Hand-over after visiting a spraying contractors' co-operative and two dealers.

They need a battery-powered six-rotor crop-spraying drone for terraces and wet paddies where a tractor can't go. A crew of two drives from field to field with a pickup and a small trailer, and flies all day in season.

What they asked for:
- 20 litres of liquid, 20 kg.
- 0.13 h (about 8 minutes) of hover at full weight per battery. Their chargers serve 51.8 V packs. The pack must change in the field without tools.
- At least 4 L/min in total at 3 bar, through the 110-015 fan tips they already stock.
- Take-off from a 3 m by 3 m trailer deck.
- For the road, one person packs it by hand, without tools, into 1.4 m by 1.4 m of pickup bed, no more than 0.9 m high.
- No more than 35 kg with its battery and no liquid, because two people lift it.
- 120 mm clear under everything but the landing gear, for stubble.
- Pesticide, fertiliser, mud and sun, and a hose-down every evening. Electronics to IP65.

We expect 2,000 a year. The dealers' price leaves us a works cost of about €3,500 with one battery, and tooling must pay back within two years.

We assemble, saw, turn, mill and cut sheet in house. Within a day's drive we have sheet-metal and welding shops, foundries for sand, gravity and pressure casting, forgers, stampers, extruders, plastics and rubber moulders, composite and printing bureaus, foam converters and board assemblers. Motors, pumps, batteries and avionics can come from the usual trade suppliers.

# The design

## Fifty kilograms on six rotors

I budget 30.4 kg dry with battery, so 50.4 kg at take-off. Each rotor carries 50.4 × 9.81 / 6 = 82 N in hover. Ideal hover power is T^1.5 / √(2ρA), with air at 1.2 kg/m³; I assume 56% of the battery's power becomes useful lift.

| Rotor diameter | Ideal / battery power | Time on 884 Wh | Verdict |
|---|---|---|---|
| 750 mm | 4.4 / 7.8 kW | 0.11 h | too short |
| **864 mm** | 3.8 / 6.8 kW | 0.13 h | chosen |
| 950 mm | 3.4 / 6.1 kW | 0.14 h | needs 9% longer arms to keep the discs apart: 2.9 m on a 3 m deck |

A 22 Ah pack at 51.8 V stores 1,140 Wh, so 884 Wh is 78% of it.

A rotor gives about 85 N at 2,800 rpm and, by the square of speed, about 175 N at 4,000. I size the structure for 180 N per rotor. With 85% assumed for motor and controller, hover torque is 6,800 W / 6 / 293 rad/s × 0.85 = 3.3 N m; at 4,000 rpm it is 6.7 N m. The bought 100 rpm/V direct-drive motor is rated at 3.8 and peaks at 7 N m, so hover needs no reducer. The spare at 4,000 rpm is under 5% and rests on assumed efficiencies, so that torque must be measured.

## Where the liquid and the battery go

A tank slung under one central body puts its filler below the deck. I split the body into a front and a rear block on two 30 × 35 × 2 mm box rails, and drop the tank between them. Its filler then stands on top.

The battery slides down behind the tank. About the aircraft's middle, 20 kg × 40 mm forward offsets most of 7 kg × 140 mm aft. Two spring latches hold the pack, and a blade socket with floating contacts connects it.

The tank's shoulders rest on rubber pads on the rails. Tongues under the rails enter grooves in the tank and hold it down. It encloses about 26 litres, so 20 leave air space.

## Folding arms longer than the body

The side arms' hinges lie 447 mm apart along the body, but each motor is 705 mm from its hinge pin.

| Fold | Result |
|---|---|
| Level | each arm runs into the other's hinge |
| Straight down | 705 mm of arm under a pin 544 mm up hits the ground |
| **Pins rolled 15°** | motors end about 180 mm lower, and the arms pass side by side |

Front arms lie in hooks under the rails, rear arms in clips on the front tubes. The short nose and tail arms fold level, and a sprung pin locks them folded.

## A screwed lock for 127 N m

180 N × 0.705 m is 127 N m at the hinge. An over-centre latch would carry this on one side and loosen as it wears. I use a union nut: a fluted sleeve on an M48 × 3 thread, whose 45° cone draws the arm's collar onto the root's face. Nine turns free it; an O-ring keeps it from sliding about. Keeping the 44 mm face from tipping open takes at least 127 / 0.022 = 5.8 kN of preload. At a friction of 0.15 that takes about 50 N m on the sleeve, several times what a bare hand gives, and only friction keeps the sleeve from unscrewing in flight: before release it needs a fold-out lever and a catch.

The 40 × 36 mm carbon tube sees 180 × 641 mm / 2,160 mm³ = 53 MPa where it starts. In the body, two M5 bolts 42 mm apart hold each root. The outer one takes 180 × 771 / 42 = 3.3 kN, which an 18 mm washer spreads over 200 mm² of nylon at 17 MPa. The bolts tighten on metal tubes, so the nylon carries no preload.

## Blades and motors

The blades swing on pivots and straighten under their own pull: 0.116 kg × 0.194 m × (419 rad/s)² = 4.0 kN at 4,000 rpm. Hub and top plate hold each M6 pivot bolt at both ends. On a 10 mm bush the blade's root would bear at 4,000 / 60 = 67 MPa, which is high for damp nylon. The bush is therefore 14 mm across, for 4,000 / 84 = 48 MPa; the nylon left beside its hole pulls at 4,000 / 120 = 33 MPa.

Lift passes from the shaft through two 6901 bearings to a lip in the motor base. Twelve vanes under the bell draw air up through the stator. The potted controller sits on a finned cover below.

## Eight nozzles

A 110-015 tip passes 0.59 L/min at 3 bar. Seven would do; eight give each side arm a pair. Two 5 L/min diaphragm pumps each feed one side at 2.4 L/min.

## Legs

I take a 3 g landing on two legs, 741 N each. Without a cross brace, the 14° splay puts 741 N × 113 mm = 84 N m into the top of a 20 × 16 mm tube, 181 MPa. A brace at 225 mm cuts the sideways bending below it to 39 N m, 84 MPa. The 8° rake can still put 741 N × 63 mm = 47 N m, about 100 MPa, into the top.

## Materials and processes

The cost aim decides here. At 2,000 aircraft and 12,000 motors a year, moulds and dies replace cut carbon plate and milled housings.

| Pieces | Material | Process | What it asks of the shape |
|---|---|---|---|
| Tubs, decks, tank guides, blades | PA6-GF30 | injection moulding | 3 mm tub walls, ribs, draft |
| Canopy, covers | ASA | injection moulding | draft; screw wells from above |
| Tank | HDPE | rotational moulding | 2.6 mm even wall, large radii |
| Hinge roots, knuckles, sleeves | 6061-T6 | extruded, turned, anodised; roots and knuckles also milled | one profile along the arm |
| Motor base, bell, cover; propeller hub | A380 | die casting, then machining | draft; stock on fits |
| Rails, skids | 6061-T6 | sawn, anodised; rails drilled | constant section |
| Pump plate, radar brackets, tray | 5052-H32 | laser, one bend or none | flat blanks |
| Hub plate | 6061-T6 | stamped | flat, two holes |
| Arm tubes, legs, braces | carbon | bought cut; arm tubes and braces drilled | round, straight |

## Keeping water and current apart

The hinges and motors stay open and drain. Bulkheads, a silicone bead under the decks and slit bungs round the leads close off the electronics bays. Duckbill valves drain them.

Hover draws 6,800 / 51.8 = 131 A. The tank parts the body, so each block has its own distribution board for three arms. The front feed runs through the left rail, the signal trunk through the right. Arm leads run inside the tubes, with their slack for the fold there too.

A 12 mm hose rises from the tank's outlet to the pumps' manifold, and 8 mm hoses run beneath the side arms. The outlet coupling seals itself when parted.

## Building and mending it

1. Build the landing gear; screw on the rails.
2. Bolt on the tubs; fit boards, feeds and trunk while they are open.
3. Lay in the finished arms and bolt the decks over them.
4. Fit pumps, avionics and covers, then the balanced propellers.
5. Drop in the tank, screw on its guides, then latch the battery.

A propeller comes off with four screws. A side arm's hinge pin draws out upward without opening the body.

## Against the brief

| Target | Verdict |
|---|---|
| 20 L, 20 kg | 20 L met: about 26 L gross; 20 kg open until the tank's 2.6 mm shoulders are worked out at 3 g |
| 0.13 h hover | to be tested; rests on the 56% |
| 51.8 V, tool-free battery change | met |
| 4 L/min at 3 bar | 4.7 by tip rating; hose losses to be tested |
| 3 × 3 m deck | met: 2.66 × 2.42 m over the discs |
| Packed 1.4 × 1.4 × 0.9 m, by hand | size met: about 1.17 × 1.12 × 0.78 m, over folded blades and nozzles; by hand open until the lock sleeves have their levers |
| 35 kg | 30.4 kg estimated; to be weighed |
| 120 mm clearance | met: 145 mm, under the bleed cap |
| IP65 electronics | to be tested; battery, pumps, flow meter, tank-empty switch and satellite antennas sit outside the bays, unrated, and must be ordered to IP65 |
| Pesticide, fertiliser, mud, sun, hose-down | not shown; plastics to be soaked and sun-aged, open motors washed down |
| €3,500; tooling paid back in two years | neither costed: parts and tools must be priced; moulded bodies, die-cast motors and shared hinge profiles serve it |

Weak spots:
- At 4,000 rpm a blade's root, of nylon that may be damp, bears on its 14 mm bush at 48 MPa. A blade that tears off can kill, so before release the hole's notch, bending by lift and fatigue, which my sums leave out, must be worked out, and the root must pass a proof spin.
- All six motors at peak would draw about 405 A through a 400 A fuse, allowable only for seconds. If it blows, 50 kg falls, so the flight controller, which reads the battery's current, is set to hold the total to 300 A: the blade socket's continuous rating, and 75% of the fuse's. That leaves about 82 × (300 / 131)^(2/3) = 142 N per rotor, 1.7 times the weight. No aircraft ships until the limit is shown to hold and that thrust has been tried in gusts.
- The closest discs pass 68 mm apart; the arms' sway must be worked out against that gap.
- An empty tank moves the balance about 26 mm aft, which the rear rotors must carry: about 3 N more at the tail.
- Taking the tank out needs a key for four screws.

design.py (build123d, millimetres) builds the pieces and their assembly, and ends with product, the parts list, where each made piece names the folder of its shop programs. Its other words: bodies: what moves as one, the first standing still; joins: how the copies of a body hold; joints: a tree, each at 0 in the pose drawn; stops: copies that meet at the end of a range; followers: pushed along until they touch; order: each copy with the way it comes from, and how far; show: about six seconds of the product at work; carries: the load of its use; yearly: how many are made in a year; spec: the ratings, loads, sizes and flows of such a product; drives: what moves each axis; tools: tool points with their payload; balances: it walks, flies, swims or balances; harnesses: wires and cables with their ends, holds and runs, cut to length; tolerances: datums, sizes and fits that matter, by piece. Part 1 of 4:

FILE: design.py
"""Folding six-rotor crop sprayer, 20 litres. The nose points to -y, the aircraft's left is +x."""
from functools import cache
from math import atan, cos, degrees, hypot, pi, radians, sin, sqrt, tan

from build123d import *

ADD, CUT, KEEP = Mode.ADD, Mode.SUBTRACT, Mode.INTERSECT
SIDES = (1, -1)

# ---------------------------------------------------------------- arms and rotors
ARM_Z = 551
SIDE_X, SIDE_Y, NOSE_Y, TAIL_Y = 900, 466, -790, 770
FRONT_SWEEP, REAR_SWEEP = 16, 20
LONG_ARM, SHORT_ARM = 681, 393  # from the sleeve's inner end to the motor's axis
TUBE_D, TUBE_BORE = 40, 36
# name, motor, heading, length, side it folds to (1: its left), spin (1: counter-clockwise), where the blades point
ARMS = [("nose", (0, NOSE_Y), -90, SHORT_ARM, 1, 1, 18),
        ("front left", (SIDE_X, -SIDE_Y), -FRONT_SWEEP, LONG_ARM, 1, -1, 50),
        ("front right", (-SIDE_X, -SIDE_Y), 180 + FRONT_SWEEP, LONG_ARM, -1, -1, 135),
        ("tail", (0, TAIL_Y), 90, SHORT_ARM, 1, -1, 149),
        ("rear left", (SIDE_X, SIDE_Y), REAR_SWEEP, LONG_ARM, -1, 1, -32),
        ("rear right", (-SIDE_X, SIDE_Y), 180 - REAR_SWEEP, LONG_ARM, 1, 1, 48)]
ALL, FRONT, REAR, LONG, SHORT, CLIPPED = range(6), (0, 1, 2), (3, 4, 5), (1, 2, 4, 5), (0, 3), (1, 2)

# ---------------------------------------------------------------- folding joint (x along the arm, y toward the fold)
HINGE_ROLL = 15  # the side arms fold downward as well, and cross
PIN, PIN_D = (-24, 27), 6
SEAT_D, ROOT_BORE, ROOT_END, BUTT = 47, 37, -100, 26
ROOT_BOLTS = (-48, -90)
LIMITER, ROOT_WASHER = (5.3, 8), (5.5, 18, 2)  # bolts through nylon tighten on a metal tube and bear on large washers
EXTRUDED_D, EAR_X, EAR_H, LUG_R = 48.6, (-36, -8), 40, 12
TONGUE_H, TONGUE_Y, SLOT_END, SLOT_Y, KNUCKLE_BORE = 26, 11, -39, 8, 30
BUSH_D, BUSH_BORE, BUSH_FLANGE, BUSH_L = 9, 6.2, (13, 1), 10  # the bore closes by 0.1 when the bush is pressed in
SLOT_H = TONGUE_H + 2 * BUSH_FLANGE[1] + 0.2
COLLAR_D, COLLAR_END, TUBE_X, SPIGOT_END = 44.5, 33, 40, 110  # the sleeve's 45 degree cone draws this collar onto the root
THREAD_D, THREAD_PITCH, RELIEF_D, RELIEF_X = 48, 3, 43.8, (-1, 4)  # ISO 261 M48 x 3, on the root
ORING_X, ORING_CORD, ORING_GROOVE = 50, 1.5, (42.6, 2)  # in the sleeve's nose: it drags on the tube wherever the sleeve is left
LEAD_Y, LEAD_D, BUNG_L = 11, 10.5, 5.5  # the arm's leads pass beside the bolts, and leave the root through a slit bung
SLEEVE_D, SLEEVE_L, SLEEVE_FLUTES, FLUTE, SLEEVE_TURNS = 55, 58, 12, (4.4, 1.2), 9
SLEEVE_TRAVEL = SLEEVE_TURNS * THREAD_PITCH
TUBE_SCREW_X = SLEEVE_L + SLEEVE_TRAVEL + 3  # its head stops the unscrewed sleeve
FRONT_FOLD, REAR_FOLD, END_FOLD = 112, 107, 107
INDEX_AT, INDEX_D, INDEX_STROKE, INDEX_THREAD = (-14, 32), 5, 4, (8, 0.75)  # a sprung pin locks the nose and tail arms folded

# ---------------------------------------------------------------- motor (z from the tube's axis, x outward)
MOTOR_D, BASE_Z, BASE_WALL, LAMP_PAD = 90, (-10, 29), 2.5, 50
TOWER_D, TOWER_TOP, STATOR_Z, STATOR_D, STATOR_H, TEETH, MAGNETS = 30, 55, 33, 81, 20, 36, 42
SHAFT_D, BEARING_D, BEARING_W, BEARING_Z = 12, 24, 6, (26, 46)  # 6901
BEARING_SEAT, SHAFT_FIT = BEARING_D + 0.02, 0.03  # room for retaining compound; interference in the bell
BEARING_SPAN, SHAFT_SPACER = BEARING_Z[1] - BEARING_Z[0] - BEARING_W, (12.2, 15)
RING_Z, RING_BORE, BELL_TOP = (31.5, 57), 86.6, 63
VANES, VANE_Z, VANE_FOOT = 12, (56.8, 60), 8  # the bell is a radial fan: in under the magnet ring, up through the stator, out under the rim
CLAMP_X, CLAMP_D, CLAMP_GAP, LUG_H = (-92, -46), 47, 1, 6
CLAMP_SCREWS = [(x, s * 27.5) for x in (-83, -69) for s in SIDES]
CLOCK_X, CLOCK_Z, GUSSET_Y = -78, 24.5, 9  # a screw through the clamp enters a hole in the tube, and sets the motor upright
COVER_SCREWS = [(x, s * 31) for x in (-27, 27) for s in SIDES]
COVER_T, FIN_Z = 3, -17
PHASE_SLOT, COVER_DRAIN = (0, -29.5), (0, 36)
STEM_X, HANGER_PITCH = 17, 24
HANGER_SCREWS = [(a * HANGER_PITCH / 2, b * HANGER_PITCH / 2) for a in SIDES for b in SIDES]
LENS_Z, LENS_SCREWS, BASE_DRAFT = 12, [(21, 0), (-21, 0)], 1.2
PROP_D, PROP_PITCH, CAMBER, PIVOT_R = 864, 280, 0.03, 30
HUB_SCREWS = [(a * 9, b * 16) for a in SIDES for b in SIDES]
HUB_T, HUB_EAR_T, POST_D, WASHER_T, BLADE_T, BLADE_W, PLATE_T, PIVOT_D = 7, 3.5, 18, 0.5, 6, 34, 3, 14
PIVOT_BOLT, PIVOT_HEAD, PIVOT_BORE = (6, 15, 24), (10, 2.5), 6.1  # diameter, plain shank and length
HUB_FACE, WAVE_GAP = BELL_TOP + HUB_T, 1  # a wave washer keeps the friction as the blade's root swells and wears
BLADE_Z = HUB_FACE + WAVE_GAP + WASHER_T + BLADE_T / 2
BLADE_GAP, BLADE_FOLD = WAVE_GAP + BLADE_T + 2 * WASHER_T, 119
# distance from the pivot, leading edge, trailing edge, thickness, share of the full twist
BLADE_ROWS = [(22, 15.5, -15.5, 5.2, 0), (34, 16.5, -19, 6, 0.12), (55, 20, -30, 6, 0.5), (85, 26, -44, 6, 0.88), (120, 27, -46, 6, 1),
              (170, 25, -41, 5.8, 1), (230, 22, -34, 5.3, 1), (290, 19, -28, 4.5, 1), (350, 15, -22, 3.4, 1), (385, 11.8, -18.6, 2.5, 1),
              (PROP_D / 2 - PIVOT_R, 10, -17, 2, 1)]

# ---------------------------------------------------------------- nozzle hangers (z from the tube's axis)
STEM_D, STEM_Z, MOUNT_END, HUB_TOP = 18, (-21, -184), -61, -143
YOKE_PIVOT, YOKE_SLOPE, YOKE_CRANK, YOKE_W, YOKE_SLOT = (21, -194), 18, 26, 15, 7
YOKE_OUT, YOKE_IN, YOKE_STOP, TAB_T = 94, 169, 10, 4.4
TEE_OFF, TEE_Z = 20, -170
HOSE_D, HOSE_CLIP_X, HOSE_DROP = 8, -235, 27
RAIL_CLIP_Y, RAIL_CLIP_Z, RAIL_CLIP_OFF = (-90, 40), 487, 6
STOW_CLIP_X, STOW_CLIP_W, STOW_EYE, ROD_AT = 190, 22, (11, -25), (-2, -36)
STOW_CRADLE, STOW_WAIST, STOW_FLARE, STOW_SCREW_X, STOW_LUG = (51.2, 10.1), 45.8, 29, -29, (5, -23)  # the arms cross at the flare's angle

# ---------------------------------------------------------------- body
WALL, RIB, WEB = 3, 2, 2.6
SKIRT_Z, FLOOR_Z, RIM_Z, DECK_Z, SNOUT_Z = 502, 511, 592, 595, 578
SHOULDER_W, SNOUT_W, SNOUT_L, FACE_X = 34, 33, 77, -2  # half widths
FRONT_WALL_Y, REAR_WALL_Y = -165, 120  # the tank bay lies between
BOLT_SEAT_Z, NUT_SEAT_Z, COLUMN_Z = 578.5, 523, 574.5
FRONT_COLUMN, REAR_COLUMN = (140, -207), (116, 140)
RAIL_X, RAIL_W, RAIL_H, RAIL_WALL, RAIL_Y = 170, 30, 35, 2, (-235, 259)
RAIL_Z = SKIRT_Z - RAIL_H
RAIL_BOLT_X, RAIL_BOLTS, RAIL_PORTS, PORT_D = RAIL_X + 6, (-218, -178, 132.5, 250), (-196, 154), 20
CANOPY_SCREWS = [(s * x, y) for x, y in ((140, -182), (134, -265)) for s in SIDES]
REAR_COVER_SCREWS = [(s * x, y) for x, y in ((128, 238), (122, 280)) for s in SIDES]
CHIN_SCREWS = [(s * x, y) for x, y in ((86, -251), (32, -272)) for s in SIDES]
PLATE_SCREWS = [(s * x, -175) for x in (58, 132) for s in SIDES]
METER_Y, METER_SCREWS = -222, [(s * 14, -222) for s in SIDES]
FRONT_GROMMETS, REAR_GROMMETS = [(32, -178), (-32, -178), (111, -203), (-111, -203), (14, -262)], [(111, 250), (-111, 250)]
BOARD, BOARD_T, BOARD_Z, FRONT_BOARD_Y, REAR_BOARD_Y = (190, 52), 2, 518, -210, 248
BOARD_SCREWS = [(x, s * 21) for x in (-90, 0, 90) for s in SIDES]
SOCKETS = {"J1": (66, 18), "J2": (-24, 10), "J3": (42, -14), "J4": (-42, -14), "J5": (-40, 8), "J6": (48, -3), "J7": (-48, -3), "J8": (74, -16), "J9": (-74, -16),
           "J10": (14, 14), "J11": (33, 3), "J12": (-42, 19), "J13": (-68, 14), "J14": (66, 2), "J15": (-20, 21.5)}  # on the distribution board
FEED_D, TRUNK_D, TERMINAL_H = 13, 4.6, 7  # the cables in the left and the right rail, and the feed's terminals
COVER_WALL, GASKET_T, GASKET_SET, SEAL_W = 2, 3, 2, 6
FRONT_SEAL = [(122, -178), (122, -262), (100, -280)]  # half outlines
REAR_SEAL = [(42, 245), (42, 218), (112, 218), (112, 278)]
TRAY, TRAY_Y, TRAY_Z, TRAY_T = (216, 40), -250, 603, 1.5
TRAY_FEET = [(s * x, y) for x, y in ((102, -237), (42, -264)) for s in SIDES]
POST, POST_Z, POST_SCREWS = (197, -227), (646, 700), [(0, -58), (0, 26)]
MOUNT_SCREWS = [(s * POST[0] + x, POST[1] + y) for s in SIDES for x, y in POST_SCREWS]
LONG_ROD, ROD_GRIP, BARB_L = (200, -218), 3.2, 4
HOOK_Y, HOOK_W, HOOK_CENTRE, HOOK_BORE, HOOK_BAND, HOOK_FOOT = 146, 18, (42.4, -22.3), 50, 14, 5
HOOK_SCREWS, HOOK_BUTTON = [(-7, s * 15) for s in SIDES], (52, HOOK_CENTRE[1] - HOOK_BORE / 2)  # a rubber button keeps the folded arm in

# ---------------------------------------------------------------- landing gear
SKID_Z, SKID_D, SKID_L, GEAR_Y = 15.5, 25, 690, -12
FOOT_Y, LEG_D, LEG_SPLAY, LEG_RAKE = 171, 20, 14, 8
SKID_X = RAIL_X + (RAIL_Z - SKID_Z) * tan(radians(LEG_SPLAY))
BRACE_Z, BRACE_GAP, BRACE_SCREWS = 225, 14, (24, 42)
BRACE_EASE = 0.3  # the brace's seat is eased behind its mouth, so that the screws draw the halves onto the leg
SOCKET_D, SOCKET_L, SOCKET_FLOOR, TEE_L, LEG_FOOT = 26, 34, 12, 52, 17
SKID_CAP_D, SKID_CAP_L = 31, 34
DOUBLER = (25, 40, 6)  # in the rail, over each leg

# ---------------------------------------------------------------- spray system, battery, radars
TANK_WALL, TANK_SHOULDER, TANK_SEAT, TANK_TOP, TANK_FLOOR = 2.6, 535, 508, 714, 228
NECK_Y, FILLER_X, FILLER_Z, FILLER_TILT, FILLER_D, NECK_L = -60, 150, 757, 17, 87, 80
OUTLET, OUTLET_D, OUTLET_Z, FILLER_CAP_H, OUTLET_CAP_H = (0, NECK_Y), 39, 210, 16, 14
FILLER_BORE, OUTLET_BORE, PAD_Y, PAD_L = 50, 30, -60, 120
NECK_PITCH, RIDGE, CAP_GROOVE, CAP_PLAY, CAP_RUNOUT, CAP_LIFT = 4, (1.5, 0.85), (1.9, 1), 0.4, 6, 2  # the necks' 60 degree thread: height over the neck, and flat
GUIDE_Y, GUIDE_L, GUIDE_W, GUIDE_T, GUIDE_HORN, GUIDE_TONGUE = -40, 151.5, 19.5, 8, 12, 8.5
GUIDE_SCREWS, TANK_GROOVE_X = [(8, -45), (8, 65)], 124.5
PLATE_Y, SHEET_T, PUMP_X, PUMP_Y, PORT_Z, ELBOW_X = -158, 2, 78, -197, 339, 63
PUMP_FEET = [(s * 33, z) for s in SIDES for z in (22, 72)]
MANIFOLD_Z, MANIFOLD_SCREWS, SUCTION_Y, SUCTION_Z = 450, [(s * 14, 471) for s in SIDES], -178, 194
BATTERY_W, BATTERY_Y, BATTERY_Z, SOCKET_Y, SOCKET_SCREW_X = 180, (78, 203), (362, 647), 225, 28
BATTERY_GROOVES, GROOVE, GROOVE_FLARE = (106, 140, 174), (4, 16), (4, 20)  # depth and width; the rear two run on ribs of the tub
BATTERY_HEAD, LATCH_Y, LATCH_GAP, LATCH_Z, LATCH_STROKE = BATTERY_W / 2 + 12, 170, 2, 9, 7  # a spring latch each side holds the head down
LATCH_SCREWS, STUD_X, STUD_Y, STUD_PITCH, STUD_Z = [(12, s * 11.5) for s in SIDES], 56, 235, 14, 578
RADAR, RADAR_SCREWS = (90, 55, 20), [(30, 0), (-30, 0)]
BRACKET_W, BRACKET_Y, BRACKET_H, UPRIGHT_Z, FLAT_RADAR_Y, SPACER_L = 90, (-79, 40), 38, 19, 31, (30, 12)
STRAP_X, STRAP_PITCH, STRAP_NIP = 37, 34, 0.25


# ================================================================ features
def box(x0, x1, y0, y1):
    return [(x0, y0), (x1, y0), (x1, y1), (x0, y1)]


def centred(w, h, x=0, y=0):
    return box(x - w / 2, x + w / 2, y - h / 2, y + h / 2)


def both(half):
    """An outline from its +x half."""
    return half + [(-x, *rest) for x, *rest in reversed(half)]


def polar(r, angle, centre=(0, 0)):
    return centre[0] + r * cos(radians(angle)), centre[1] + r * sin(radians(angle))


def lean(height, draft):
    return abs(height) * tan(radians(draft))


def winding(points):
    return 1 if sum(a[0] * b[1] - a[1] * b[0] for a, b in zip(points, points[1:] + points[:1])) > 0 else -1


def inset(points, by):
    """The outline with each side moved inward."""
    out, turn = [], winding(points)
    for a, b, c in zip(points[-1:] + points[:-1], points, points[1:] + points[:1]):
        p, q = (Vector(b[:2]) - Vector(a[:2])).normalized(), (Vector(c[:2]) - Vector(b[:2])).normalized()
        k = by * turn / (1 + p.dot(q))
        out.append((b[0] - k * (p.Y + q.Y), b[1] + k * (p.X + q.X), *b[2:]))
    return out


def sketch(points, plane=Plane.XY, r=0):
    """A polygon with corners of radius r; a third number at a corner is its own radius."""
    points, corners, edges = points[::winding(points)], [], []
    for before, p, after in zip(points[-1:] + points[:-1], points, points[1:] + points[:1]):
        tip, radius = Vector(p[:2]), p[2] if len(p) > 2 else r
        a, b = ((Vector(q[:2]) - tip).normalized() for q in (before, after))
        half = radians(a.get_angle(b)) / 2
        round_off = radius and half < radians(88)
        corners.append([tip + a * radius / tan(half), tip + (a + b).normalized() * (radius / sin(half) - radius), tip + b * radius / tan(half)] if round_off else [tip])
    for corner, following in zip(corners, corners[1:] + corners[:1]):
        edges += [Edge.make_three_point_arc(*corner)] if len(corner) == 3 else []
        edges.append(Edge.make_line(corner[-1], following[0]))
    return Face(Wire(edges)).move(plane.location)


def stack(levels, plane=Plane.XY, r=0, mode=ADD):
    return loft([sketch(points, plane.offset(z), r) for z, points in levels], ruled=True, mode=mode)


def drafted(points, z0, z1, draft, plane, r=0):
    """The outline at z0, extruded to z1, narrowing by the draft."""
    way = plane.z_dir * (1 if z1 > z0 else -1)
    solid = Solid.extrude(sketch(points, plane.offset(z0), r), way * abs(z1 - z0))
    walls = [face for face in solid.faces() if abs(face.normal_at().dot(way)) < 0.5]
    return solid.draft(walls, Plane(plane.offset(z0).origin, z_dir=way), draft) if draft else solid


def prism(points, z0, z1, draft=0, plane=Plane.XY, r=0, mode=ADD):
    add(drafted(points, z0, z1, draft, plane, r), mode=mode)


def pegs(spots, d, z0, z1, draft=0, plane=Plane.XY, mode=ADD):
    """Round bosses, d across at z0, narrowing to z1 by the draft."""
    ends = [d / 2, d / 2 - lean(z1 - z0, draft)][::1 if z1 > z0 else -1]
    with Locations([plane.location * Pos(x, y, (z0 + z1) / 2) for x, y in spots]):
        return Cone(*ends, abs(z1 - z0), mode=mode) if draft else Cylinder(d / 2, abs(z1 - z0), mode=mode)


def holes(spots, d, z0, z1, draft=0, plane=Plane.XY):
    return pegs(spots, d, z0, z1, draft, plane, CUT)


def strip(a, b, t):
    n = (Vector(b) - Vector(a)).normalized().cross(Vector(0, 0, t / 2))
    return [(p[0] + s * n.X, p[1] + s * n.Y) for p, s in ((a, 1), (b, 1), (b, -1), (a, -1))]


def ribs(lines, root, tip, t=RIB, draft=0.6, plane=Plane.XY, mode=ADD):
    """Ribs along lines, t thick at their tips."""
    add([drafted(strip(a, b, t), tip, root, -draft, plane) for a, b in lines], mode=mode)


def turned(profile, plane=Plane.XY, mode=ADD):
    """A profile of (radius, height), revolved about the plane's normal."""
    section = Plane(plane.origin, x_dir=plane.x_dir, z_dir=-plane.y_dir)
    return revolve(sketch(profile, section), Axis(plane.origin, plane.z_dir), mode=mode)


def facet(a, b, c, inside):
    normal = (Vector(b) - Vector(a)).cross(Vector(c) - Vector(a))
    return Plane(a, z_dir=normal if normal.dot(Vector(a) - Vector(inside)) > 0 else -normal)


def faceted(corners, inside, wall=0):
    """The convex body, symmetric about x = 0, whose facets each pass through three corners, less a wall."""
    with BuildPart() as body:
        with Locations(inside):
            Box(900, 900, 900)
        for three in corners:
            for s in SIDES[:1 if abs(facet(*three, inside).z_dir.X) < 1e-6 else 2]:
                split(bisect_by=facet(*[(s * x, y, z) for x, y, z in three], inside).offset(-wall), keep=Keep.BOTTOM)
    return body.part


def facing(point, way, x_dir=None):
    """A place whose z points along way."""
    return Plane(point, x_dir=x_dir, z_dir=way).location


def at(place, *point):
    return tuple((place * Pos(*point)).position)


def along(place, *way):
    return tuple(Vector(at(place, *way)) - place.position)


O = [(0, 0)]
ALONG_X = Plane.YZ  # sketch (y, z), height x
ALONG_Y = Plane.XZ  # sketch (x, z), height -y
FLIP = Rot(180, 0, 0)

# ================================================================ frames of the arms and legs
NAME, HAND, SPIN = ([arm[k] for arm in ARMS] for k in (0, 4, 5))
MOTOR = [Pos(*arm[1], ARM_Z) * Rot(0, 0, arm[2]) for arm in ARMS]
ARM = [place * Pos(-arm[3], 0, 0) for place, arm in zip(MOTOR, ARMS)]
UPRIGHT = [ARM[i] * Rot(-HAND[i] * HINGE_ROLL * (i in LONG), 0, 0) for i in ALL]
HINGE = [UPRIGHT[i] * Rot(90 - 90 * HAND[i], 0, 0) for i in ALL]
HINGE_PIN = [UPRIGHT[i] * Pos(PIN[0], HAND[i] * PIN[1], 0) for i in ALL]
ROTOR = [Pos(*arm[1], ARM_Z) * Rot(0, 0, arm[6]) for arm in ARMS]
LENS = Pos(MOTOR_D / 2 + 0.5, 0, CLAMP_GAP / 2) * Rot(0, -BASE_DRAFT, 0) * facing((0, 0, LENS_Z - CLAMP_GAP / 2), (1, 0, 0), (0, 1, 0))
CORNERS = [(s, e) for e in (-1, 1) for s in SIDES]  # legs: side, end
LEG_RISE = hypot(tan(radians(LEG_SPLAY)), tan(radians(LEG_RAKE)), 1)  # length per height
LEG_LEAN = degrees(atan(sqrt(LEG_RISE ** 2 - 1)))
TEE_ANGLE = degrees(atan(tan(radians(LEG_RAKE)) * cos(radians(LEG_SPLAY))))
BRACE_ANGLE = degrees(atan(tan(radians(LEG_SPLAY)) * cos(radians(LEG_RAKE))))
LEG_L = (RAIL_Z - SKID_Z) * LEG_RISE - LEG_FOOT - SOCKET_FLOOR


def leg_point(side, end, z):
    return Vector(side * (SKID_X - lean(z - SKID_Z, LEG_SPLAY)), GEAR_Y + end * (FOOT_Y - lean(z - SKID_Z, LEG_RAKE)), z)


def leg_way(side, end):
    return (leg_point(side, end, RAIL_Z) - leg_point(side, end, SKID_Z)).normalized()


BRACE_L = 2 * (leg_point(1, 1, BRACE_Z).X - BRACE_GAP)


def folded(i, angle):
    return HINGE_PIN[i] * Rot(0, 0, HAND[i] * angle) * HINGE_PIN[i].inverse()


def plan(i, x, y):
    """Where a point of an arm's root lies in plan; y counts toward the fold."""
    return at(ARM[i], x, HAND[i] * y, 0)[:2]


# ================================================================ body
FRONT_OUTLINE = [(186, FRONT_WALL_Y), (209, -192), (214, -230), plan(1, FACE_X, SHOULDER_W), plan(1, FACE_X, -SHOULDER_W), (170, -288), (50, plan(0, -SNOUT_L, 0)[1])]
BAY_X, BAY_Y = BATTERY_W / 2 + 1, BATTERY_Y[1] + 1
REAR_OUTLINE = [(BAY_X - 10, BAY_Y), (BAY_X, BAY_Y - 10), (BAY_X, REAR_WALL_Y), (190, REAR_WALL_Y), plan(4, -62, SHOULDER_W + 1), plan(4, FACE_X, SHOULDER_W),
                plan(4, FACE_X, -SHOULDER_W), (190, 264), (128, plan(3, -SNOUT_L, 0)[1])]


FRONT_INSERTS, REAR_INSERTS = CANOPY_SCREWS + TRAY_FEET + MOUNT_SCREWS, REAR_COVER_SCREWS + both([(BATTERY_HEAD + LATCH_GAP + x, LATCH_Y + y) for x, y in LATCH_SCREWS])


def with_snout(half, i):
    return both(half + [(SNOUT_W, half[-1][1]), (SNOUT_W, plan(i, FACE_X, 0)[1])])


def root_bolts(arms):
    return [plan(i, x, 0) for i in arms for x in ROOT_BOLTS]


def tub_notches(arms):
    """What the hinges need of a tub's wall: a notch for each root and its tongue, and the snout's lower rim."""
    top, r = RIM_Z - ARM_Z + 1, SEAT_D / 2 + 0.6
    with BuildPart() as notches:
        for i in arms:
            frame, s = Plane(ARM[i]), HAND[i]
            mouth = [(-r - 1.4, top), (-r - 0.2, -6), (-18, -18), (-6, -25), (18, -33), (45, -33), (45, top)]
            stack([(-7, [(s * y, z) for y, z in mouth]), (6, [(s * y, z) for y, z in mouth])], Plane(ARM[i] * ALONG_X.location))
            prism(box(SLOT_END - 1, 6, s * 24, s * 45), -33, top, -1, frame)
        prism(box(1 - SNOUT_L, 6, -45, 45), SNOUT_Z - ARM_Z, top, -2, Plane(ARM[arms[0]]))
    return notches.part


def mirrored(line):
    return [line, [(-x, y) for x, y in line]]


CRADLES, CRADLE_TOP, SPAR_Y = (ROOT_BOLTS[0], -58, -72, -96), ARM_Z - 4, -239.5
BULKHEADS = [(-78.5, -33, 33), *[(-73, -36, 100)] * 2, (-78.5, -33, 33), *[(-58, -55, 36)] * 2]  # along and across each root: they wall the electronics off from the hinges
BULKHEAD_SLOT, COAX_NOTCH = 24.2, (36, 46, 586)  # half width; across the arm, and its floor
FRONT_WEBS = [([(0, SPAR_Y), (158, SPAR_Y)], CRADLE_TOP), ([(31.5, -320), (31.5, SPAR_Y)], 566),
              ([plan(1, -58, 25), plan(1, -58, 37.5)], 566), ([(156, SPAR_Y), (156, FRONT_WALL_Y)], 530), ([(156, -228), (216, -228)], CRADLE_TOP),
              ([(156, -208.5), (212, -208.5)], 530), ([plan(1, -96, -30), plan(1, -96, -46)], CRADLE_TOP)]
REAR_WEBS = [([plan(4, -4.5, -26.5), plan(4, -173, -26.5)], 538), ([(31.5, 300), (31.5, 280)], 566),
             *[([plan(4, x, a), plan(4, x, b)], CRADLE_TOP) for x, a, b in ((-48, -30, -50), (-72, 30, 42), (-96, 30, 80), (-96, -30, -100))]]
FRONT_DRAINS, REAR_DRAINS, SHOULDER_DRAINS = both([(72, -303), (72, -218)]), both([(72, 283)]), both([(196.5, -202), (205.5, -223), (206, -234)])
REAR_KEELS, KEEL_Z = [[(29.5, 207), (29.5, 336)], [(0, 207.5), (152, 207.5)]], 472  # under the floor


def tub(half, arms, column, board_y, grommets, drains, rail_bolts, port_y, webs, under=(), lugs=()):
    """A body block, open at the top, with cradles for three hinge roots and webs that lead their moments to the walls and rails."""
    outline, under_z = with_snout(half, arms[0]), FLOOR_Z - WALL
    bolts, columns = root_bolts(arms), both([column])
    rails, ports = both([(RAIL_BOLT_X, y) for y in rail_bolts]), both([(RAIL_X, port_y)])
    board = [(x, board_y + y) for x, y in BOARD_SCREWS]
    cradles = [(plan(i, x, -36), plan(i, x, 46 if x == CRADLES[0] else 36)) for i in arms for x in CRADLES if abs(x - BULKHEADS[i][0]) > 7]
    with BuildPart() as block:
        prism(outline, RIM_Z, SKIRT_Z, 1, r=4)
        with BuildPart(mode=CUT):
            prism(inset(outline, WALL), RIM_Z, FLOOR_Z, 1, r=3)
            ribs(cradles, FLOOR_Z - 1, CRADLE_TOP, WEB, mode=CUT)
            ribs([(plan(i, CRADLES[-1], y), plan(i, CRADLES[0], y)) for i in arms for y in (-16, 16)], FLOOR_Z - 1, ARM_Z - 14, WEB, mode=CUT)
            for line, top in webs:
                ribs(mirrored(line), FLOOR_Z - 1, top, WEB, mode=CUT)
            pegs(bolts, ROOT_WASHER[1] + 7, FLOOR_Z - 1, NUT_SEAT_Z + 5.2, 1, mode=CUT)
            pegs(columns, 20, FLOOR_Z - 1, COLUMN_Z, 0.6, mode=CUT)
            pegs(board, 7.4, FLOOR_Z - 1, BOARD_Z, 1, mode=CUT)
            for i in arms:
                x, a, b = BULKHEADS[i]
                ribs([(plan(i, x, a), plan(i, x, b))], FLOOR_Z - 1, RIM_Z, mode=CUT)
                prism(box(x - 2.2, x + 2.2, -BULKHEAD_SLOT, BULKHEAD_SLOT), CRADLE_TOP - ARM_Z, RIM_Z - ARM_Z, -0.6, Plane(ARM[i]))
                root_seat(Plane(ARM[i] * ALONG_X.location), ADD)
        with BuildPart(mode=CUT):  # waffle under the floor
            prism(inset(outline, WALL + 1), SKIRT_Z, under_z, 1, r=2)
            grid = [((x, -420), (x, 420)) for x in range(-200, 201, 50)] + [((-300, y), (300, y)) for y in (-335, -290, -240, -190, 185, 235, 310)]
            ribs(grid + [(plan(i, -34, y), plan(i, 0, y)) for i in arms[1:] for y in (-15, 0, 15)], under_z + 1, SKIRT_Z - 1, draft=1, mode=CUT)
            pegs(rails, 15, SKIRT_Z, under_z, -1, mode=CUT)
            pegs(ports, PORT_D + 5, SKIRT_Z, under_z, -1, mode=CUT)
            if under:
                pegs(under, 11, SKIRT_Z, under_z, -1, mode=CUT)
        for lug in lugs:
            stack(lug)
        add(tub_notches(arms), mode=CUT)
        holes(bolts, ROOT_WASHER[1] + 1, SKIRT_Z, NUT_SEAT_Z, 0.6)
        holes(columns, 15.4, SKIRT_Z, COLUMN_Z - 4, 0.6)
        holes(bolts, LIMITER[1] + 0.2, NUT_SEAT_Z - 1, ARM_Z, -0.6)
        holes(columns, 5.5, COLUMN_Z - 5, COLUMN_Z)
        holes(rails, LIMITER[1] + 0.4, SKIRT_Z, FLOOR_Z, 0.6)
        holes(ports, PORT_D, SKIRT_Z, FLOOR_Z, -1)
        holes(grommets, 12, under_z, FLOOR_Z)
        holes([plan(i, -22, -7.5) for i in arms] + drains, 4, under_z, FLOOR_Z)  # drains
        holes(board, 2.3, BOARD_Z, BOARD_Z - 8.2)
    return block.part


def wall_panels(a, b, *levels):
    """A raised panel on the wall from a to b, on both sides; a level is its height, where it starts and ends along the wall, and how far it stands out."""
    way = (Vector(b) - Vector(a)).normalized()
    out = Vector(way.Y, -way.X) * (1 if way.Y > 0 else -1)
    corners = lambda z, start, end, proud: [Vector(a) + way * u + out * (v - lean(RIM_Z - z, 1)) for u, v in box(start, end, -1, proud)]
    return [[(level[0], [(s * p.X, p.Y) for p in corners(*level)]) for level in levels] for s in SIDES]


def make_front_tub():
    grille = [rib for u in range(62, 111, 12) for rib in wall_panels(*FRONT_OUTLINE[-2:], (RIM_Z, u - 1.4, u + 1.4, 3), (526, u - 0.7, u + 0.7, 3))]
    with BuildPart() as block:
        add(tub(FRONT_OUTLINE, FRONT, FRONT_COLUMN, FRONT_BOARD_Y, FRONT_GROMMETS, FRONT_DRAINS, RAIL_BOLTS[:2], RAIL_PORTS[0], FRONT_WEBS,
                CHIN_SCREWS + PLATE_SCREWS + METER_SCREWS + [LONG_ROD], grille))
        for i in CLIPPED:
            prism([plan(i, BULKHEADS[i][0] + x, y) for x, y in box(-2, 2, *COAX_NOTCH[:2])], COAX_NOTCH[2], RIM_Z, -3, mode=CUT)
        holes(SHOULDER_DRAINS, 3, FLOOR_Z - WALL, FLOOR_Z)
        holes([LONG_ROD], 6, SKIRT_Z, FLOOR_Z)
        holes(METER_SCREWS, 3.4, SKIRT_Z, FLOOR_Z)
        holes(CHIN_SCREWS, 4, SKIRT_Z, SKIRT_Z + 7)
        holes(PLATE_SCREWS, 5, SKIRT_Z, SKIRT_Z + 7)
    return block.part


def make_rear_tub():
    a, b = map(Vector, inset(both(REAR_OUTLINE), WALL)[3:5])
    valance = lambda s: [(z, strip(*[(s * p.X, p.Y) for p in (a + (b - a) * k0, a + (b - a) * k1)], t)) for z, k0, k1, t in ((SKIRT_Z + 1, 0.02, 0.9, 2.4), (RAIL_Z + 2, 0.04, 0.33, 1.4))]
    tip, flank = BATTERY_W / 2 - GROOVE[0] + 0.2, GROOVE[1] / 2 - 0.15
    guides = [[(z, box(s * (tip + by), s * (BAY_X + 2.5), y + e * (flank - by), y + e * (flank - 3.4 + by))) for z, by in ((RIM_Z, 0), (SKIRT_Z, 0.8))]
              for s in SIDES for y in BATTERY_GROOVES[1:] for e in SIDES]  # they guide the battery down to its centre of mass
    creases = wall_panels(*REAR_OUTLINE[3:5], (RIM_Z, 5, 58, 1), (548, 6, 9, 1))
    with BuildPart() as block:
        add(tub(REAR_OUTLINE, REAR, REAR_COLUMN, REAR_BOARD_Y, REAR_GROMMETS, REAR_DRAINS, RAIL_BOLTS[2:], RAIL_PORTS[1], REAR_WEBS, lugs=[*map(valance, SIDES), *guides, *creases]))
        for line in REAR_KEELS:
            ribs(mirrored(line), FLOOR_Z - 1, KEEL_Z, WEB)
    return block.part


def root_seat(plane, mode=CUT):
    """The room that a hinge root takes."""
    r, raw = SEAT_D / 2, EXTRUDED_D / 2 + 0.2
    turned([(0, ROOT_END - 3), (r, ROOT_END - 3), (r, EAR_X[0] - 1.5), (raw, EAR_X[0] - 0.5), (raw, 0), (0, 0)], plane, mode)


def deck(half, arms, column):
    """The lid of a tub, with saddles for the roots and aprons that close the bulkheads and hinge notches.
    It is bedded in a bead of silicone along the rim, over the bulkheads and round each root."""
    saddles, columns = root_bolts(arms)[1:], both([column])
    with BuildPart() as lid:
        ribs([(plan(i, BULKHEADS[i][0], 0.4 - BULKHEAD_SLOT), plan(i, BULKHEADS[i][0], BULKHEAD_SLOT - 0.4)) for i in arms], RIM_Z, ARM_Z + 8)
        ribs([(plan(i, ROOT_BOLTS[1], y), plan(i, ROOT_BOLTS[0], y)) for i in arms[1:] for y in (-7, 7)], RIM_Z, ARM_Z + 17)
        ribs([(plan(i, -3.6, -23.5), plan(i, -3.6, 30)) for i in arms[1:]], RIM_Z, ARM_Z + 14)
        ribs([(plan(i, a, 32.4), plan(i, b, 32.4)) for i in arms[1:] for a, b in ((SLOT_END, PIN[0] - 7), (PIN[0] + 7, -6.5))], RIM_Z, ARM_Z + 21)
        pegs(saddles, ROOT_WASHER[1] + 7, RIM_Z, COLUMN_Z - 1.5, 1)
        for i in arms:
            root_seat(Plane(ARM[i] * ALONG_X.location))
        prism(both(half), RIM_Z, DECK_Z, 2, r=4)
        holes([plan(i, PIN[0], 39.5) for i in arms[1:]], 13, RIM_Z, DECK_Z, -2)  # the hinge pins draw out through these
        holes(saddles, ROOT_WASHER[1] + 1.2, DECK_Z, BOLT_SEAT_Z, 1)
        holes(saddles, LIMITER[1] + 0.3, BOLT_SEAT_Z, COLUMN_Z - 1, 0.6)
        pegs(columns, 16.6, RIM_Z, COLUMN_Z, 1)
        holes(columns, 11.2, DECK_Z, BOLT_SEAT_Z, 1)
        holes(columns, 5.5, COLUMN_Z, BOLT_SEAT_Z)
    return lid.part


def make_front_deck():
    with BuildPart() as lid:
        add(deck(FRONT_OUTLINE, FRONT, FRONT_COLUMN))
        prism(both([(95, -236), (95, -228), (114, -228, 8), (114, -181, 8)]), RIM_Z, DECK_Z, r=3, mode=CUT)  # hatch
        pegs(FRONT_INSERTS, 8.4, RIM_Z, RIM_Z - 6, 1)
        holes(FRONT_INSERTS, 4, DECK_Z, DECK_Z - 7)
        holes(both([POST]), 12, RIM_Z, DECK_Z)
    return lid.part


def make_rear_deck():
    with BuildPart() as lid:
        add(deck(REAR_OUTLINE, REAR, REAR_COLUMN))
        prism(inset(both(REAR_SEAL), SEAL_W / 2 + 1), RIM_Z, DECK_Z, r=4, mode=CUT)  # hatch
        prism(centred(41, 21, 0, SOCKET_Y), RIM_Z, DECK_Z, r=2, mode=CUT)
        holes(both([(SOCKET_SCREW_X, SOCKET_Y)]), 3.4, RIM_Z, DECK_Z)
        for spot in both([(BAY_X, y) for y in BATTERY_GROOVES[1:]]):  # pointed tongues lead the battery onto the ribs of the tub
            prism(centred(2 * GROOVE[0] + 1.6, GROOVE[1] - 0.3, *spot), RIM_Z, DECK_Z, 30)
        pegs(REAR_INSERTS, 8.4, RIM_Z, RIM_Z - 6, 1)
        holes(REAR_INSERTS, 4, DECK_Z, DECK_Z - 7)
    return lid.part


def make_snout_cap():
    z, bolt, back, (notch_x, notch_y) = SNOUT_Z - ARM_Z, [(ROOT_BOLTS[0], 0)], 1.5 - SNOUT_L, (INDEX_AT[0] - 9, INDEX_AT[1] - 8.5)
    with BuildPart() as cap:
        ribs([((x, -22), (x, 22)) for x in (-72, -64, -3.6)], z, 14)
        pegs(bolt, ROOT_WASHER[1] + 7, z, COLUMN_Z - ARM_Z - 1, 1)
        root_seat(ALONG_X)
        prism([(back, -SNOUT_W), (FACE_X, -SNOUT_W), (FACE_X, notch_y, 1), (notch_x, notch_y), (notch_x, SNOUT_W), (back, SNOUT_W)], z, z + WALL, 2, r=4)
        holes(bolt, ROOT_WASHER[1] + 0.8, z + WALL, BOLT_SEAT_Z - ARM_Z, 1)
        holes(bolt, LIMITER[1] + 0.3, BOLT_SEAT_Z - ARM_Z, COLUMN_Z - ARM_Z - 1, 0.6)
    return cap.part


def rail_holes(side):
    """The holes of a rail, about its own axis: (entry, way, diameter, depth)."""
    top, legs = RAIL_H / 2, [leg_point(1, end, RAIL_Z).Y for end in SIDES]
    return ([((side * (RAIL_BOLT_X - RAIL_X), y, s * top), (0, 0, -s), d, RAIL_WALL) for y in RAIL_BOLTS for s, d in ((1, 8.2), (-1, 5.5))]
            + [((side * 4.5, round(root_bolts([4])[1][1]), top), (0, 0, -1), 15, RAIL_H)]  # for the socket on a root nut
            + [((0, y, top), (0, 0, -1), PORT_D, RAIL_WALL) for y in RAIL_PORTS]
            + [((0, y, top), (0, 0, -1), 15, RAIL_WALL) for y in legs]
            + [((0, y, -top), (0, 0, 1), 8.4, RAIL_WALL) for y in legs]
            + [((side * x, HOOK_Y + y, -top), (0, 0, 1), 6, RAIL_WALL) for x, y in HOOK_SCREWS]
            + [((side * (x - RAIL_W / 2), GUIDE_Y + y, -top), (0, 0, 1), 6, RAIL_WALL) for x, y in GUIDE_SCREWS])


def side_rail(side):
    with BuildPart() as rail:
        prism(centred(RAIL_W, RAIL_H), -RAIL_Y[1], -RAIL_Y[0], plane=ALONG_Y, r=RAIL_WALL + 0.5)
        prism(inset(centred(RAIL_W, RAIL_H), RAIL_WALL), -RAIL_Y[1], -RAIL_Y[0], plane=ALONG_Y, r=0.5, mode=CUT)
        for entry, way, d, depth in rail_holes(side):
            holes(O, d, 0, depth, plane=Plane(entry, z_dir=way))
    return rail.part


def make_left_rail():
    return side_rail(1)


def make_right_rail():
    return side_rail(-1)


CANOPY_TOP, CANOPY_HEM, CANOPY_BACK, BROW_Y, TRIM_W, TRIM_Z = 668, (538, 564), -168, -339, 88, (584, 627)
SKIRT = [(184, -296, 538), (52, -337, 563), (182, -295, 598)]
CANOPY_ENDS = [[(0, CANOPY_BACK, 595), (9, CANOPY_BACK, 595), (0, CANOPY_BACK - 2, 668)], [(0, 0, 530), (9, 0, 530), (0, 9, 530)]]
CANOPY_FACETS = [SKIRT, [(0, -338, 540), (9, -338, 540), (0, -337, 620)], [SKIRT[2], (52, -335, 614), (72, -292, 662)], [(184, -296, 538), (184, -168, 538), (182, -168, 598)],
                 [(182, -295, 604), (182, -168, 612), (108, -262, 666)], [(0, -292, CANOPY_TOP - 2), (9, -292, CANOPY_TOP - 2), (0, -168, CANOPY_TOP + 6)]]
BROW_FACETS = [[(0, BROW_Y - 1, 564), (9, BROW_Y - 1, 564), (0, BROW_Y, 644)], [(56, -339, 564), (62, -290, 564), (49, -339, 644)],
               [(0, BROW_Y, 644), (9, BROW_Y, 644), (0, -292, 663)], [(0, -290, 530), (9, -290, 530), (0, -290, 600)], CANOPY_ENDS[1]]
VENTS = [([(64, -345), (150, -316), (132, -298), (72, -314)], 620), ([(60, -345), (150, -312), (128, -286), (66, -302)], 636)]  # two steps on each side
VENT_FIN = [(127, -325), (119, -287)]


def canopy_body(wall):
    with BuildPart() as body:
        add(faceted(CANOPY_FACETS + CANOPY_ENDS, (0, -250, 600), wall))
        with BuildPart(mode=CUT):
            for s in SIDES:
                for points, z in VENTS:
                    prism(inset([(s * x, y) for x, y in points], -wall), z - wall, CANOPY_TOP + 9, -4)
            if not wall:
                ribs(mirrored(VENT_FIN), VENTS[0][1] - 1, CANOPY_TOP + 9, 1, mode=CUT)
        add(faceted(BROW_FACETS, (0, -310, 600), wall))
    return body.part


def canopy_clearance():
    """All that lies under the canopy's rim: the deck, the sloping hem and the notch for the nose trim."""
    top = DECK_Z + COVER_WALL + 0.2
    with BuildPart() as under:
        add(faceted([SKIRT, [(0, 0, top), (9, 0, top), (0, 9, top)], [(0, -332, 0), (9, -332, 0), (0, -332, 9)]], (0, -250, 560), COVER_WALL + 0.2))
        hem = both([(TRIM_W / 2 - 3, TRIM_Z[1] - 2), (TRIM_W / 2 - 2, CANOPY_HEM[1]), (58, CANOPY_HEM[1]), (190, CANOPY_HEM[0]), (190, 500)])
        prism(hem, 284, 350, plane=ALONG_Y)
    return under.part


def seal_rib(half, top):
    """A closed rib that presses on a cover's gasket."""
    with BuildPart() as ring:
        prism(inset(both(half), -0.7), DECK_Z + GASKET_SET, top, -0.55, r=5)
        prism(inset(both(half), 0.7), DECK_Z + GASKET_SET, top, 0.55, r=4.5, mode=CUT)
    return ring.part


def screw_wells(spots, top):
    holes(spots, 7.4, DECK_Z + COVER_WALL, top, -0.6)
    holes(spots, 4, DECK_Z, DECK_Z + COVER_WALL)


def make_canopy():
    with BuildPart() as canopy:
        add(canopy_body(0))
        with BuildPart(mode=CUT):
            add(canopy_body(COVER_WALL))
            add(seal_rib(FRONT_SEAL, CANOPY_TOP + 9), mode=CUT)
            pegs(CANOPY_SCREWS, 11, DECK_Z, CANOPY_TOP, -0.6, mode=CUT)
        add(canopy_clearance(), mode=CUT)
        screw_wells(CANOPY_SCREWS, CANOPY_TOP)
    return canopy.part


def make_nose_trim():
    """A sunk bezel with two legs; z points forward, from the canopy's face."""
    w, h = TRIM_W / 2, TRIM_Z[1] - TRIM_Z[0]
    dish = box(3.5 - w, w - 3.5, 0.5, h - 2.5)
    with BuildPart() as trim:
        prism(both([(w - 5, 0), (w - 5, -19), (w + 1, -19), (w, h)]), 0, 1.6, r=1)
        prism(dish, 0, -10, 38)
        prism(inset(dish, 1), 1.6, -8.2, 38, mode=CUT)
    return trim.part


REAR_COVER_TOP = 609
REAR_COVER = [(36.5, 239.5), (36.5, 211), (118, 211), (142, 232), (140, 280), (124, 296)]


def make_rear_cover():
    with BuildPart() as cover:
        prism(both(REAR_COVER), DECK_Z, REAR_COVER_TOP, 3, r=3)
        chamfer(cover.faces().sort_by(Axis.Z)[-1].edges(), 1)
        with BuildPart(mode=CUT):
            prism(inset(both(REAR_COVER), COVER_WALL), DECK_Z, REAR_COVER_TOP - COVER_WALL, 3, r=3)
            add(seal_rib(REAR_SEAL, REAR_COVER_TOP), mode=CUT)
            pegs(REAR_COVER_SCREWS, 11, DECK_Z, REAR_COVER_TOP, -0.6, mode=CUT)
        screw_wells(REAR_COVER_SCREWS, REAR_COVER_TOP)
    return cover.part


def gasket(half):
    with BuildPart() as seal:
        prism(inset(both(half), -SEAL_W / 2), 0, GASKET_T, r=4)
        prism(inset(both(half), SEAL_W / 2), 0, GASKET_T, r=4, mode=CUT)
    return seal.part


def make_canopy_gasket():
    return gasket(FRONT_SEAL)


def make_rear_gasket():
    return gasket(REAR_SEAL)


CHIN_Z, CAMERA_AT = 464, (0, -288)
CHIN_TOP = [(174, -237), (174, -258), (116, -262), (104, -282), (84, -288), (64, -282), (56, -268), (45, -268), (45, -307)]
CHIN_BOTTOM = [(170, -238), (170, -250), (112, -255), (99, -262), (84, -266), (69, -262), (60, -258), (43, -258), (43, -305)]
CAMERA_SCREWS = [(s * 9, CAMERA_AT[1]) for s in SIDES]
CHIN_VENTS = both([(24, 472)])


def make_chin():
    with BuildPart() as chin:
        stack([(SKIRT_Z, both(CHIN_TOP)), (CHIN_Z, both(CHIN_BOTTOM))], r=3)
        for x, _ in both([(128, 0), (141, 0), (154, 0), (167, 0)]):  # buttress ribs
            stack([(SKIRT_Z, box(x - 1.6, x + 1.6, -284, -250)), (CHIN_Z + 4, box(x - 1, x + 1, -260, -250))])
        with BuildPart(mode=CUT):
            stack([(SKIRT_Z, inset(both(CHIN_TOP), 2.3)), (CHIN_Z, inset(both(CHIN_BOTTOM), 2.3))], r=2)
            split(bisect_by=Plane.XY.offset(CHIN_Z + COVER_WALL))
            pegs(CHIN_SCREWS, 10, SKIRT_Z, CHIN_Z, -0.6, mode=CUT)
        holes(CHIN_SCREWS, 6.8, SKIRT_Z - COVER_WALL, CHIN_Z, -0.6)
        holes(CHIN_SCREWS, 3.4, SKIRT_Z - COVER_WALL, SKIRT_Z)
        holes(CAMERA_SCREWS, 3.4, CHIN_Z, CHIN_Z + COVER_WALL)
        holes([CAMERA_AT], 8, CHIN_Z, CHIN_Z + COVER_WALL)
        holes(CHIN_VENTS, 3, -CHIN_TOP[-1][1], -CHIN_TOP[-1][1] - 6, plane=ALONG_Y)
    return chin.part


def make_antenna_mount():
    """About the antenna's axis, standing on z = 0."""
    h = POST_Z[0] - DECK_Z
    with BuildPart() as mount:
        stack([(0, box(-12.6, 12.6, -52, 21)), (h - 8, box(-12, 12, -24, 20)), (h, box(-11.8, 11.8, -13, 13))], r=3)
        for x in (-9, -4.8, 4.8, 9):
            stack([(0, box(x - 1.2, x + 1.2, -63, -30)), (h - 9, box(x - 0.7, x + 0.7, -32, -20))])
        prism(box(-5.4, 5.4, -63.5, 31), 0, COVER_WALL, r=3)
        stack([(0, box(-10.2, 10.2, -49, 18.6)), (h - 9, box(-9.6, 9.6, -22, 17.6)), (h - 3.5, box(-9.4, 9.4, -14, 12.6))], r=1.5, mode=CUT)
        holes(POST_SCREWS, 3.4, 0, COVER_WALL)
        holes(O, 10.3, h - 3.5, h, -1)
    return mount.part


def cored(outline, pockets, width, r=1.5):
    """A profile drafted both ways from its middle plane, with pockets down to a web."""
    for s in SIDES:
        prism(outline, 0, s * width / 2, 1, r=r)
    for s in SIDES:
        for pocket in pockets:
            prism(pocket, s * width / 2, s * 1.4, 1, r=0.8, mode=CUT)


def make_arm_hook():
    """A folded front arm rides over the button on its lip; x outward from the rail's middle, y up from its underside."""
    (x, y), r, lip, back = HOOK_CENTRE, HOOK_BORE / 2, HOOK_BUTTON[0] + 5.5, -3.6
    inner = lambda by: [(x - r - by, y - r - by, r + by), (x - r - by, -12, 20 + by), (x - r + 4.6 - 1.5 * by, -by)]
    outer = lambda by: [(back + by, -by), (back + by, y - r - HOOK_BAND + by, r + HOOK_BAND - by), (lip + 3 - by, y - r - HOOK_BAND + by)]
    with BuildPart() as hook:
        cored([*outer(0), (lip + 3, y - r - 3), (lip, y - r), *inner(0)], [[*outer(WALL), (lip, y - r - WALL), *inner(WALL)]], HOOK_W, r=1)
        for s in SIDES:
            prism(box(-13, 0, -HOOK_FOOT, 0), 0, s * 21, 0.6)
        holes(HOOK_SCREWS, 4.5, -1, HOOK_FOOT + 1, plane=ALONG_Y)
    return hook.part


def make_tank_pad():
    with BuildPart() as pad:
        prism(centred(RAIL_W - 6, PAD_L), 0, TANK_SEAT - SKIRT_Z, r=4)
    return pad.part

def make_tank_guide():
    """Screwed under a rail, whose inner face is x = 0. Its horns take the tank's corners, and its tongue lies in a groove of the tank and holds it down."""
    side, end, face = GUIDE_L / 2, GUIDE_L / 2 + GUIDE_HORN, -GUIDE_W
    horn = [(face, side), (face - GUIDE_HORN, end), (face - GUIDE_HORN, end + 9), (-7, end + 9)]
    tongue = [(face, -15), (face - GUIDE_TONGUE, -12), (face - GUIDE_TONGUE, 62), (face, 65)]
    flange = [(-7, 82), (15, 74), (15, -54), (-7, -62)]
    outline = [(x, -y) for x, y in horn[::-1]] + tongue + horn + flange
    with BuildPart() as guide:
        cored(outline, [inset(outline, WALL)], GUIDE_T)
        for s in SIDES:
            pegs(GUIDE_SCREWS, 10.4, 0, s * GUIDE_T / 2, 1)
            ribs([((face + 1 - GUIDE_TONGUE * (y > -12), y), (13, y)) for y in (-35, -5, 25, 55)], 0, s * GUIDE_T / 2, draft=1)
        for s in SIDES:
            holes(GUIDE_SCREWS, 4.5, 0, s * GUIDE_T / 2, -0.6)
    return guide.part


def make_avionics_tray():
    with BuildPart() as tray:
        prism(both([(TRAY[0] / 2, TRAY[1] / 2), (TRAY[0] / 2, -8), (TRAY[0] / 2 - 12, -TRAY[1] / 2)]), 0, TRAY_T, r=3)
        holes([(x, y - TRAY_Y) for x, y in TRAY_FEET], 3.4, 0, TRAY_T)
    return tray.part


def make_distribution_board():
    with BuildPart() as board:
        prism(centred(*BOARD), 0, BOARD_T)
        holes(BOARD_SCREWS, 3.2, 0, BOARD_T)
        holes([SOCKETS["J1"], SOCKETS["J14"]], 5.3, 0, BOARD_T)
    return board.part


# ================================================================ landing gear
LEG_AXIS = Plane(Rot(0, LEG_LEAN, 0))


def make_leg_socket():
    """z along the leg; the seat for the rail slants through the origin."""
    r, bore = SOCKET_D / 2, LEG_D / 2 + 0.05
    with BuildPart() as socket:
        turned([(0, 5), (r, 5), (r, 1 - SOCKET_L), (r - 1, -SOCKET_L), (bore + 0.5, -SOCKET_L), (bore, 0.5 - SOCKET_L), (bore, -SOCKET_FLOOR), (0, -SOCKET_FLOOR)])
        split(bisect_by=LEG_AXIS, keep=Keep.BOTTOM)
        holes(O, 8, 0, -SOCKET_FLOOR - 3, plane=LEG_AXIS)
    return socket.part


def make_leg_doubler():
    """It takes the leg's moment past the rail's thin floor into its side walls."""
    with BuildPart() as doubler:
        prism(centred(*DOUBLER[:2]), 0, DOUBLER[2])
        holes(O, 8.4, 0, DOUBLER[2])
    return doubler.part


TEE_LEG, TEE_LUG = Plane(Rot(0, 90 - TEE_ANGLE, 0)), Plane(Rot(0, -TEE_ANGLE, 0))
TEE_LUG_W, TEE_SCREW, SLIT_AT, SLIT_D, SLIT_W = 7.6, (TEE_L - 6, 18), (TEE_L - 2, 29.5), 50, 1.6  # along and across the leg


def tee_blank():
    r = SKID_D / 2 + 0.05
    with BuildPart() as tee:
        turned([(0, -16), (r + 2.4, -16), (r + 2.9, 0), (r + 2.4, 16), (0, 16)])
        prism(box(-r - 3, -r, -2.5, 2.5), -1.4, 1.4)  # land for the gate
        turned([(0, 0), (13, 0), (13, TEE_L - 0.5), (0, TEE_L + 2)], TEE_LEG)
        for s in SIDES:
            prism(box(TEE_L - 12, TEE_L - 0.5, 8, 22.5), 0, s * TEE_LUG_W / 2, 9, TEE_LUG, r=3)
            prism([(4, 10), (TEE_L - 10, 10), (TEE_L - 10, 17), (4, 19)], 0, s * 2.2, 9, TEE_LUG, r=1)  # gusset
        turned([(0, -17), (r + 0.2, -17), (r, 0), (r + 0.2, 17), (0, 17)], mode=CUT)
    return tee.part


def make_skid_tee():
    """z along the skid, the leg's socket toward +x, with a sawn slit and a pinch screw at its mouth."""
    with BuildPart() as tee:
        add(tee_blank())
        holes(O, LEG_D, LEG_FOOT, TEE_L + 3, plane=TEE_LEG)
        holes([SLIT_AT], SLIT_D, -SLIT_W / 2, SLIT_W / 2, plane=TEE_LUG)
        holes([TEE_SCREW], 3.4, -6, 6, plane=TEE_LUG)
    return tee.part


def make_skid():
    with BuildPart() as skid:
        turned(box(SKID_D / 2 - 1.5, SKID_D / 2, -SKID_L / 2, SKID_L / 2))
    return skid.part


def make_skid_cap():
    r, bore = SKID_CAP_D / 2, SKID_D / 2 - 0.3
    with BuildPart() as cap:
        turned([(1.5, -4), (r, -4, 2), (r, SKID_CAP_L - 4), (bore + 0.6, SKID_CAP_L - 4), (bore, SKID_CAP_L - 5.2), (bore, 0), (1.5, 0)])
    return cap.part


def make_brace_clamp_a():
    """Half of a tee: x along the brace, the split on z = 0."""
    r, gap = LEG_D / 2, 0.4
    leg = Plane((0, 0, 0), x_dir=(0, 0, -1), z_dir=(sin(radians(BRACE_ANGLE)), cos(radians(BRACE_ANGLE)), 0))
    brace = Plane((0, 0, 0), x_dir=(0, 0, -1), z_dir=(1, 0, 0))
    screws = [(x, 0) for x in BRACE_SCREWS]
    with BuildPart() as half:
        turned([(0, -17), (r + 3.2, -15), (r + 3.2, 15), (0, 17)], leg)
        pegs(O, LEG_D + 5.6, 0, 52, plane=brace)
        prism(box(-40, 50.4, -40, 40), 0, 20, 1, mode=KEEP)
        pegs(screws, 9, r, r + 3.4, 3)
        holes(O, LEG_D, -20, 20, plane=leg)
        turned([(0, BRACE_GAP - 2), (r + BRACE_EASE, BRACE_GAP - 0.3), (r + BRACE_EASE, 45), (r, 46), (r, 60), (0, 60)], brace, CUT)
        split(bisect_by=Plane.XY.offset(gap))
        holes(screws, 3.4, r + 3.4, r - 1, -2)
        prism(centred(2.6, 11, r, -1), r - 2, r + 4, -3, r=1.2, mode=CUT)  # core against a sink
    return half.part


def make_brace_clamp_b():
    with BuildPart() as half:
        mirror(make_brace_clamp_a(), Plane.XZ)
    return half.part


def make_bar_strap():
    """Its feet stop short of the radar bracket, so that the screws squeeze the brace between the two; z along the brace."""
    r, half = LEG_D / 2, STRAP_PITCH / 2
    with BuildPart() as strap:
        cored(both([(r + 3, r + 3, r + 2.7), (r + 3, 4 - r), (half + 5, 4 - r), (half + 5, STRAP_NIP - r), (r, STRAP_NIP - r), (r, r, r - 0.1)]), [], 12, r=0)
        holes([(s * half, 0) for s in SIDES], 3.4, 0, r, plane=ALONG_Y)
    return strap.part


def angle_section(flat, upright, t):
    """A right-angle bend of inside radius t, its outside corner at the origin."""
    return [(0, 0, 2 * t), (flat, 0), (flat, t), (t, t, t), (t, upright), (0, upright)]


BRACKET_HOLES = [(a * STRAP_X, b * STRAP_PITCH / 2) for a in SIDES for b in SIDES] + [(x, s * FLAT_RADAR_Y) for s in SIDES for x, _ in RADAR_SCREWS]
VALVE_HOLE, BRACKET_WINDOW = (0, SUCTION_Y - round(leg_point(1, -1, BRACE_Z).Y, 1)), box(-30, 30, -66, -44)
HOSE_NOTCH = box(-11, 11, 16, BRACKET_Y[1] + 9)


def make_radar_bracket():
    """Its top face lies on z = 0, under the brace; the upright stands toward -y."""
    with BuildPart() as bracket:
        section = [(BRACKET_Y[0] + p[0], p[1] - SHEET_T, *p[2:]) for p in angle_section(BRACKET_Y[1] - BRACKET_Y[0], BRACKET_H, SHEET_T)]
        prism(section, -BRACKET_W / 2, BRACKET_W / 2, plane=ALONG_X)
        holes(BRACKET_HOLES, 3.4, -SHEET_T, 0)
        holes([VALVE_HOLE], 18.5, -SHEET_T, 0)
        for opening in (BRACKET_WINDOW, HOSE_NOTCH):
            prism(opening, -SHEET_T, 0, r=6, mode=CUT)
        holes([(x, UPRIGHT_Z) for x, _ in RADAR_SCREWS], 3.4, 0, -BRACKET_Y[0], plane=ALONG_Y)
    return bracket.part


# ================================================================ tank and pump plate
FILLER, DRAIN = Pos(FILLER_X, NECK_Y, FILLER_Z) * Rot(0, FILLER_TILT, 0), Pos(*OUTLET, OUTLET_Z) * FLIP  # the mouths of the necks


def tank_tiers():
    """The tank's four stacked bodies, each as levels of (z, inset) on one outline."""
    octagon = lambda x, y0, y1, front, back: both([(x - front, y0), (x, y0 + front), (x, y1 - back), (x - back, y1)])
    return [(octagon(191, -154, 66, 24, 56), [(TANK_SEAT, 14), (TANK_SHOULDER, 0), (692, 5), (TANK_TOP, 18)]),
            (octagon(136, -142, 60, 26, 24), [(396, 14), (412, 2.5), (530, 0)]),
            (octagon(129, -135, 53, 26, 24), [(298, 16), (318, 2.5), (450, 0)]),
            (octagon(122, -116, 46, 24, 24), [(TANK_FLOOR, 14), (244, 2.5), (350, 0)])]


def tank_tier(outline, levels, wall):
    with BuildPart() as tier:
        for (z0, by0), (z1, by1) in zip(levels, levels[1:]):
            prism(inset(outline, by0), z0, z1, degrees(atan((by1 - by0) / (z1 - z0))))
        if wall:
            offset(amount=-wall, kind=Kind.INTERSECTION)
        fillet(tier.edges(), 8 - wall)
    return tier.part


def tank_grooves(wall):
    """For the tongues of the guides. They run aft from the necks only, so that the guides won't go onto a tank that is turned round."""
    with BuildPart() as grooves:
        for s in SIDES:
            prism(box(s * (TANK_GROOVE_X - wall), s * RAIL_X, NECK_Y + 4 - wall, REAR_WALL_Y), RAIL_Z - GUIDE_T - 1 - wall, RAIL_Z + 3 + wall)
        fillet(grooves.edges(), 2 + wall)
    return grooves.part
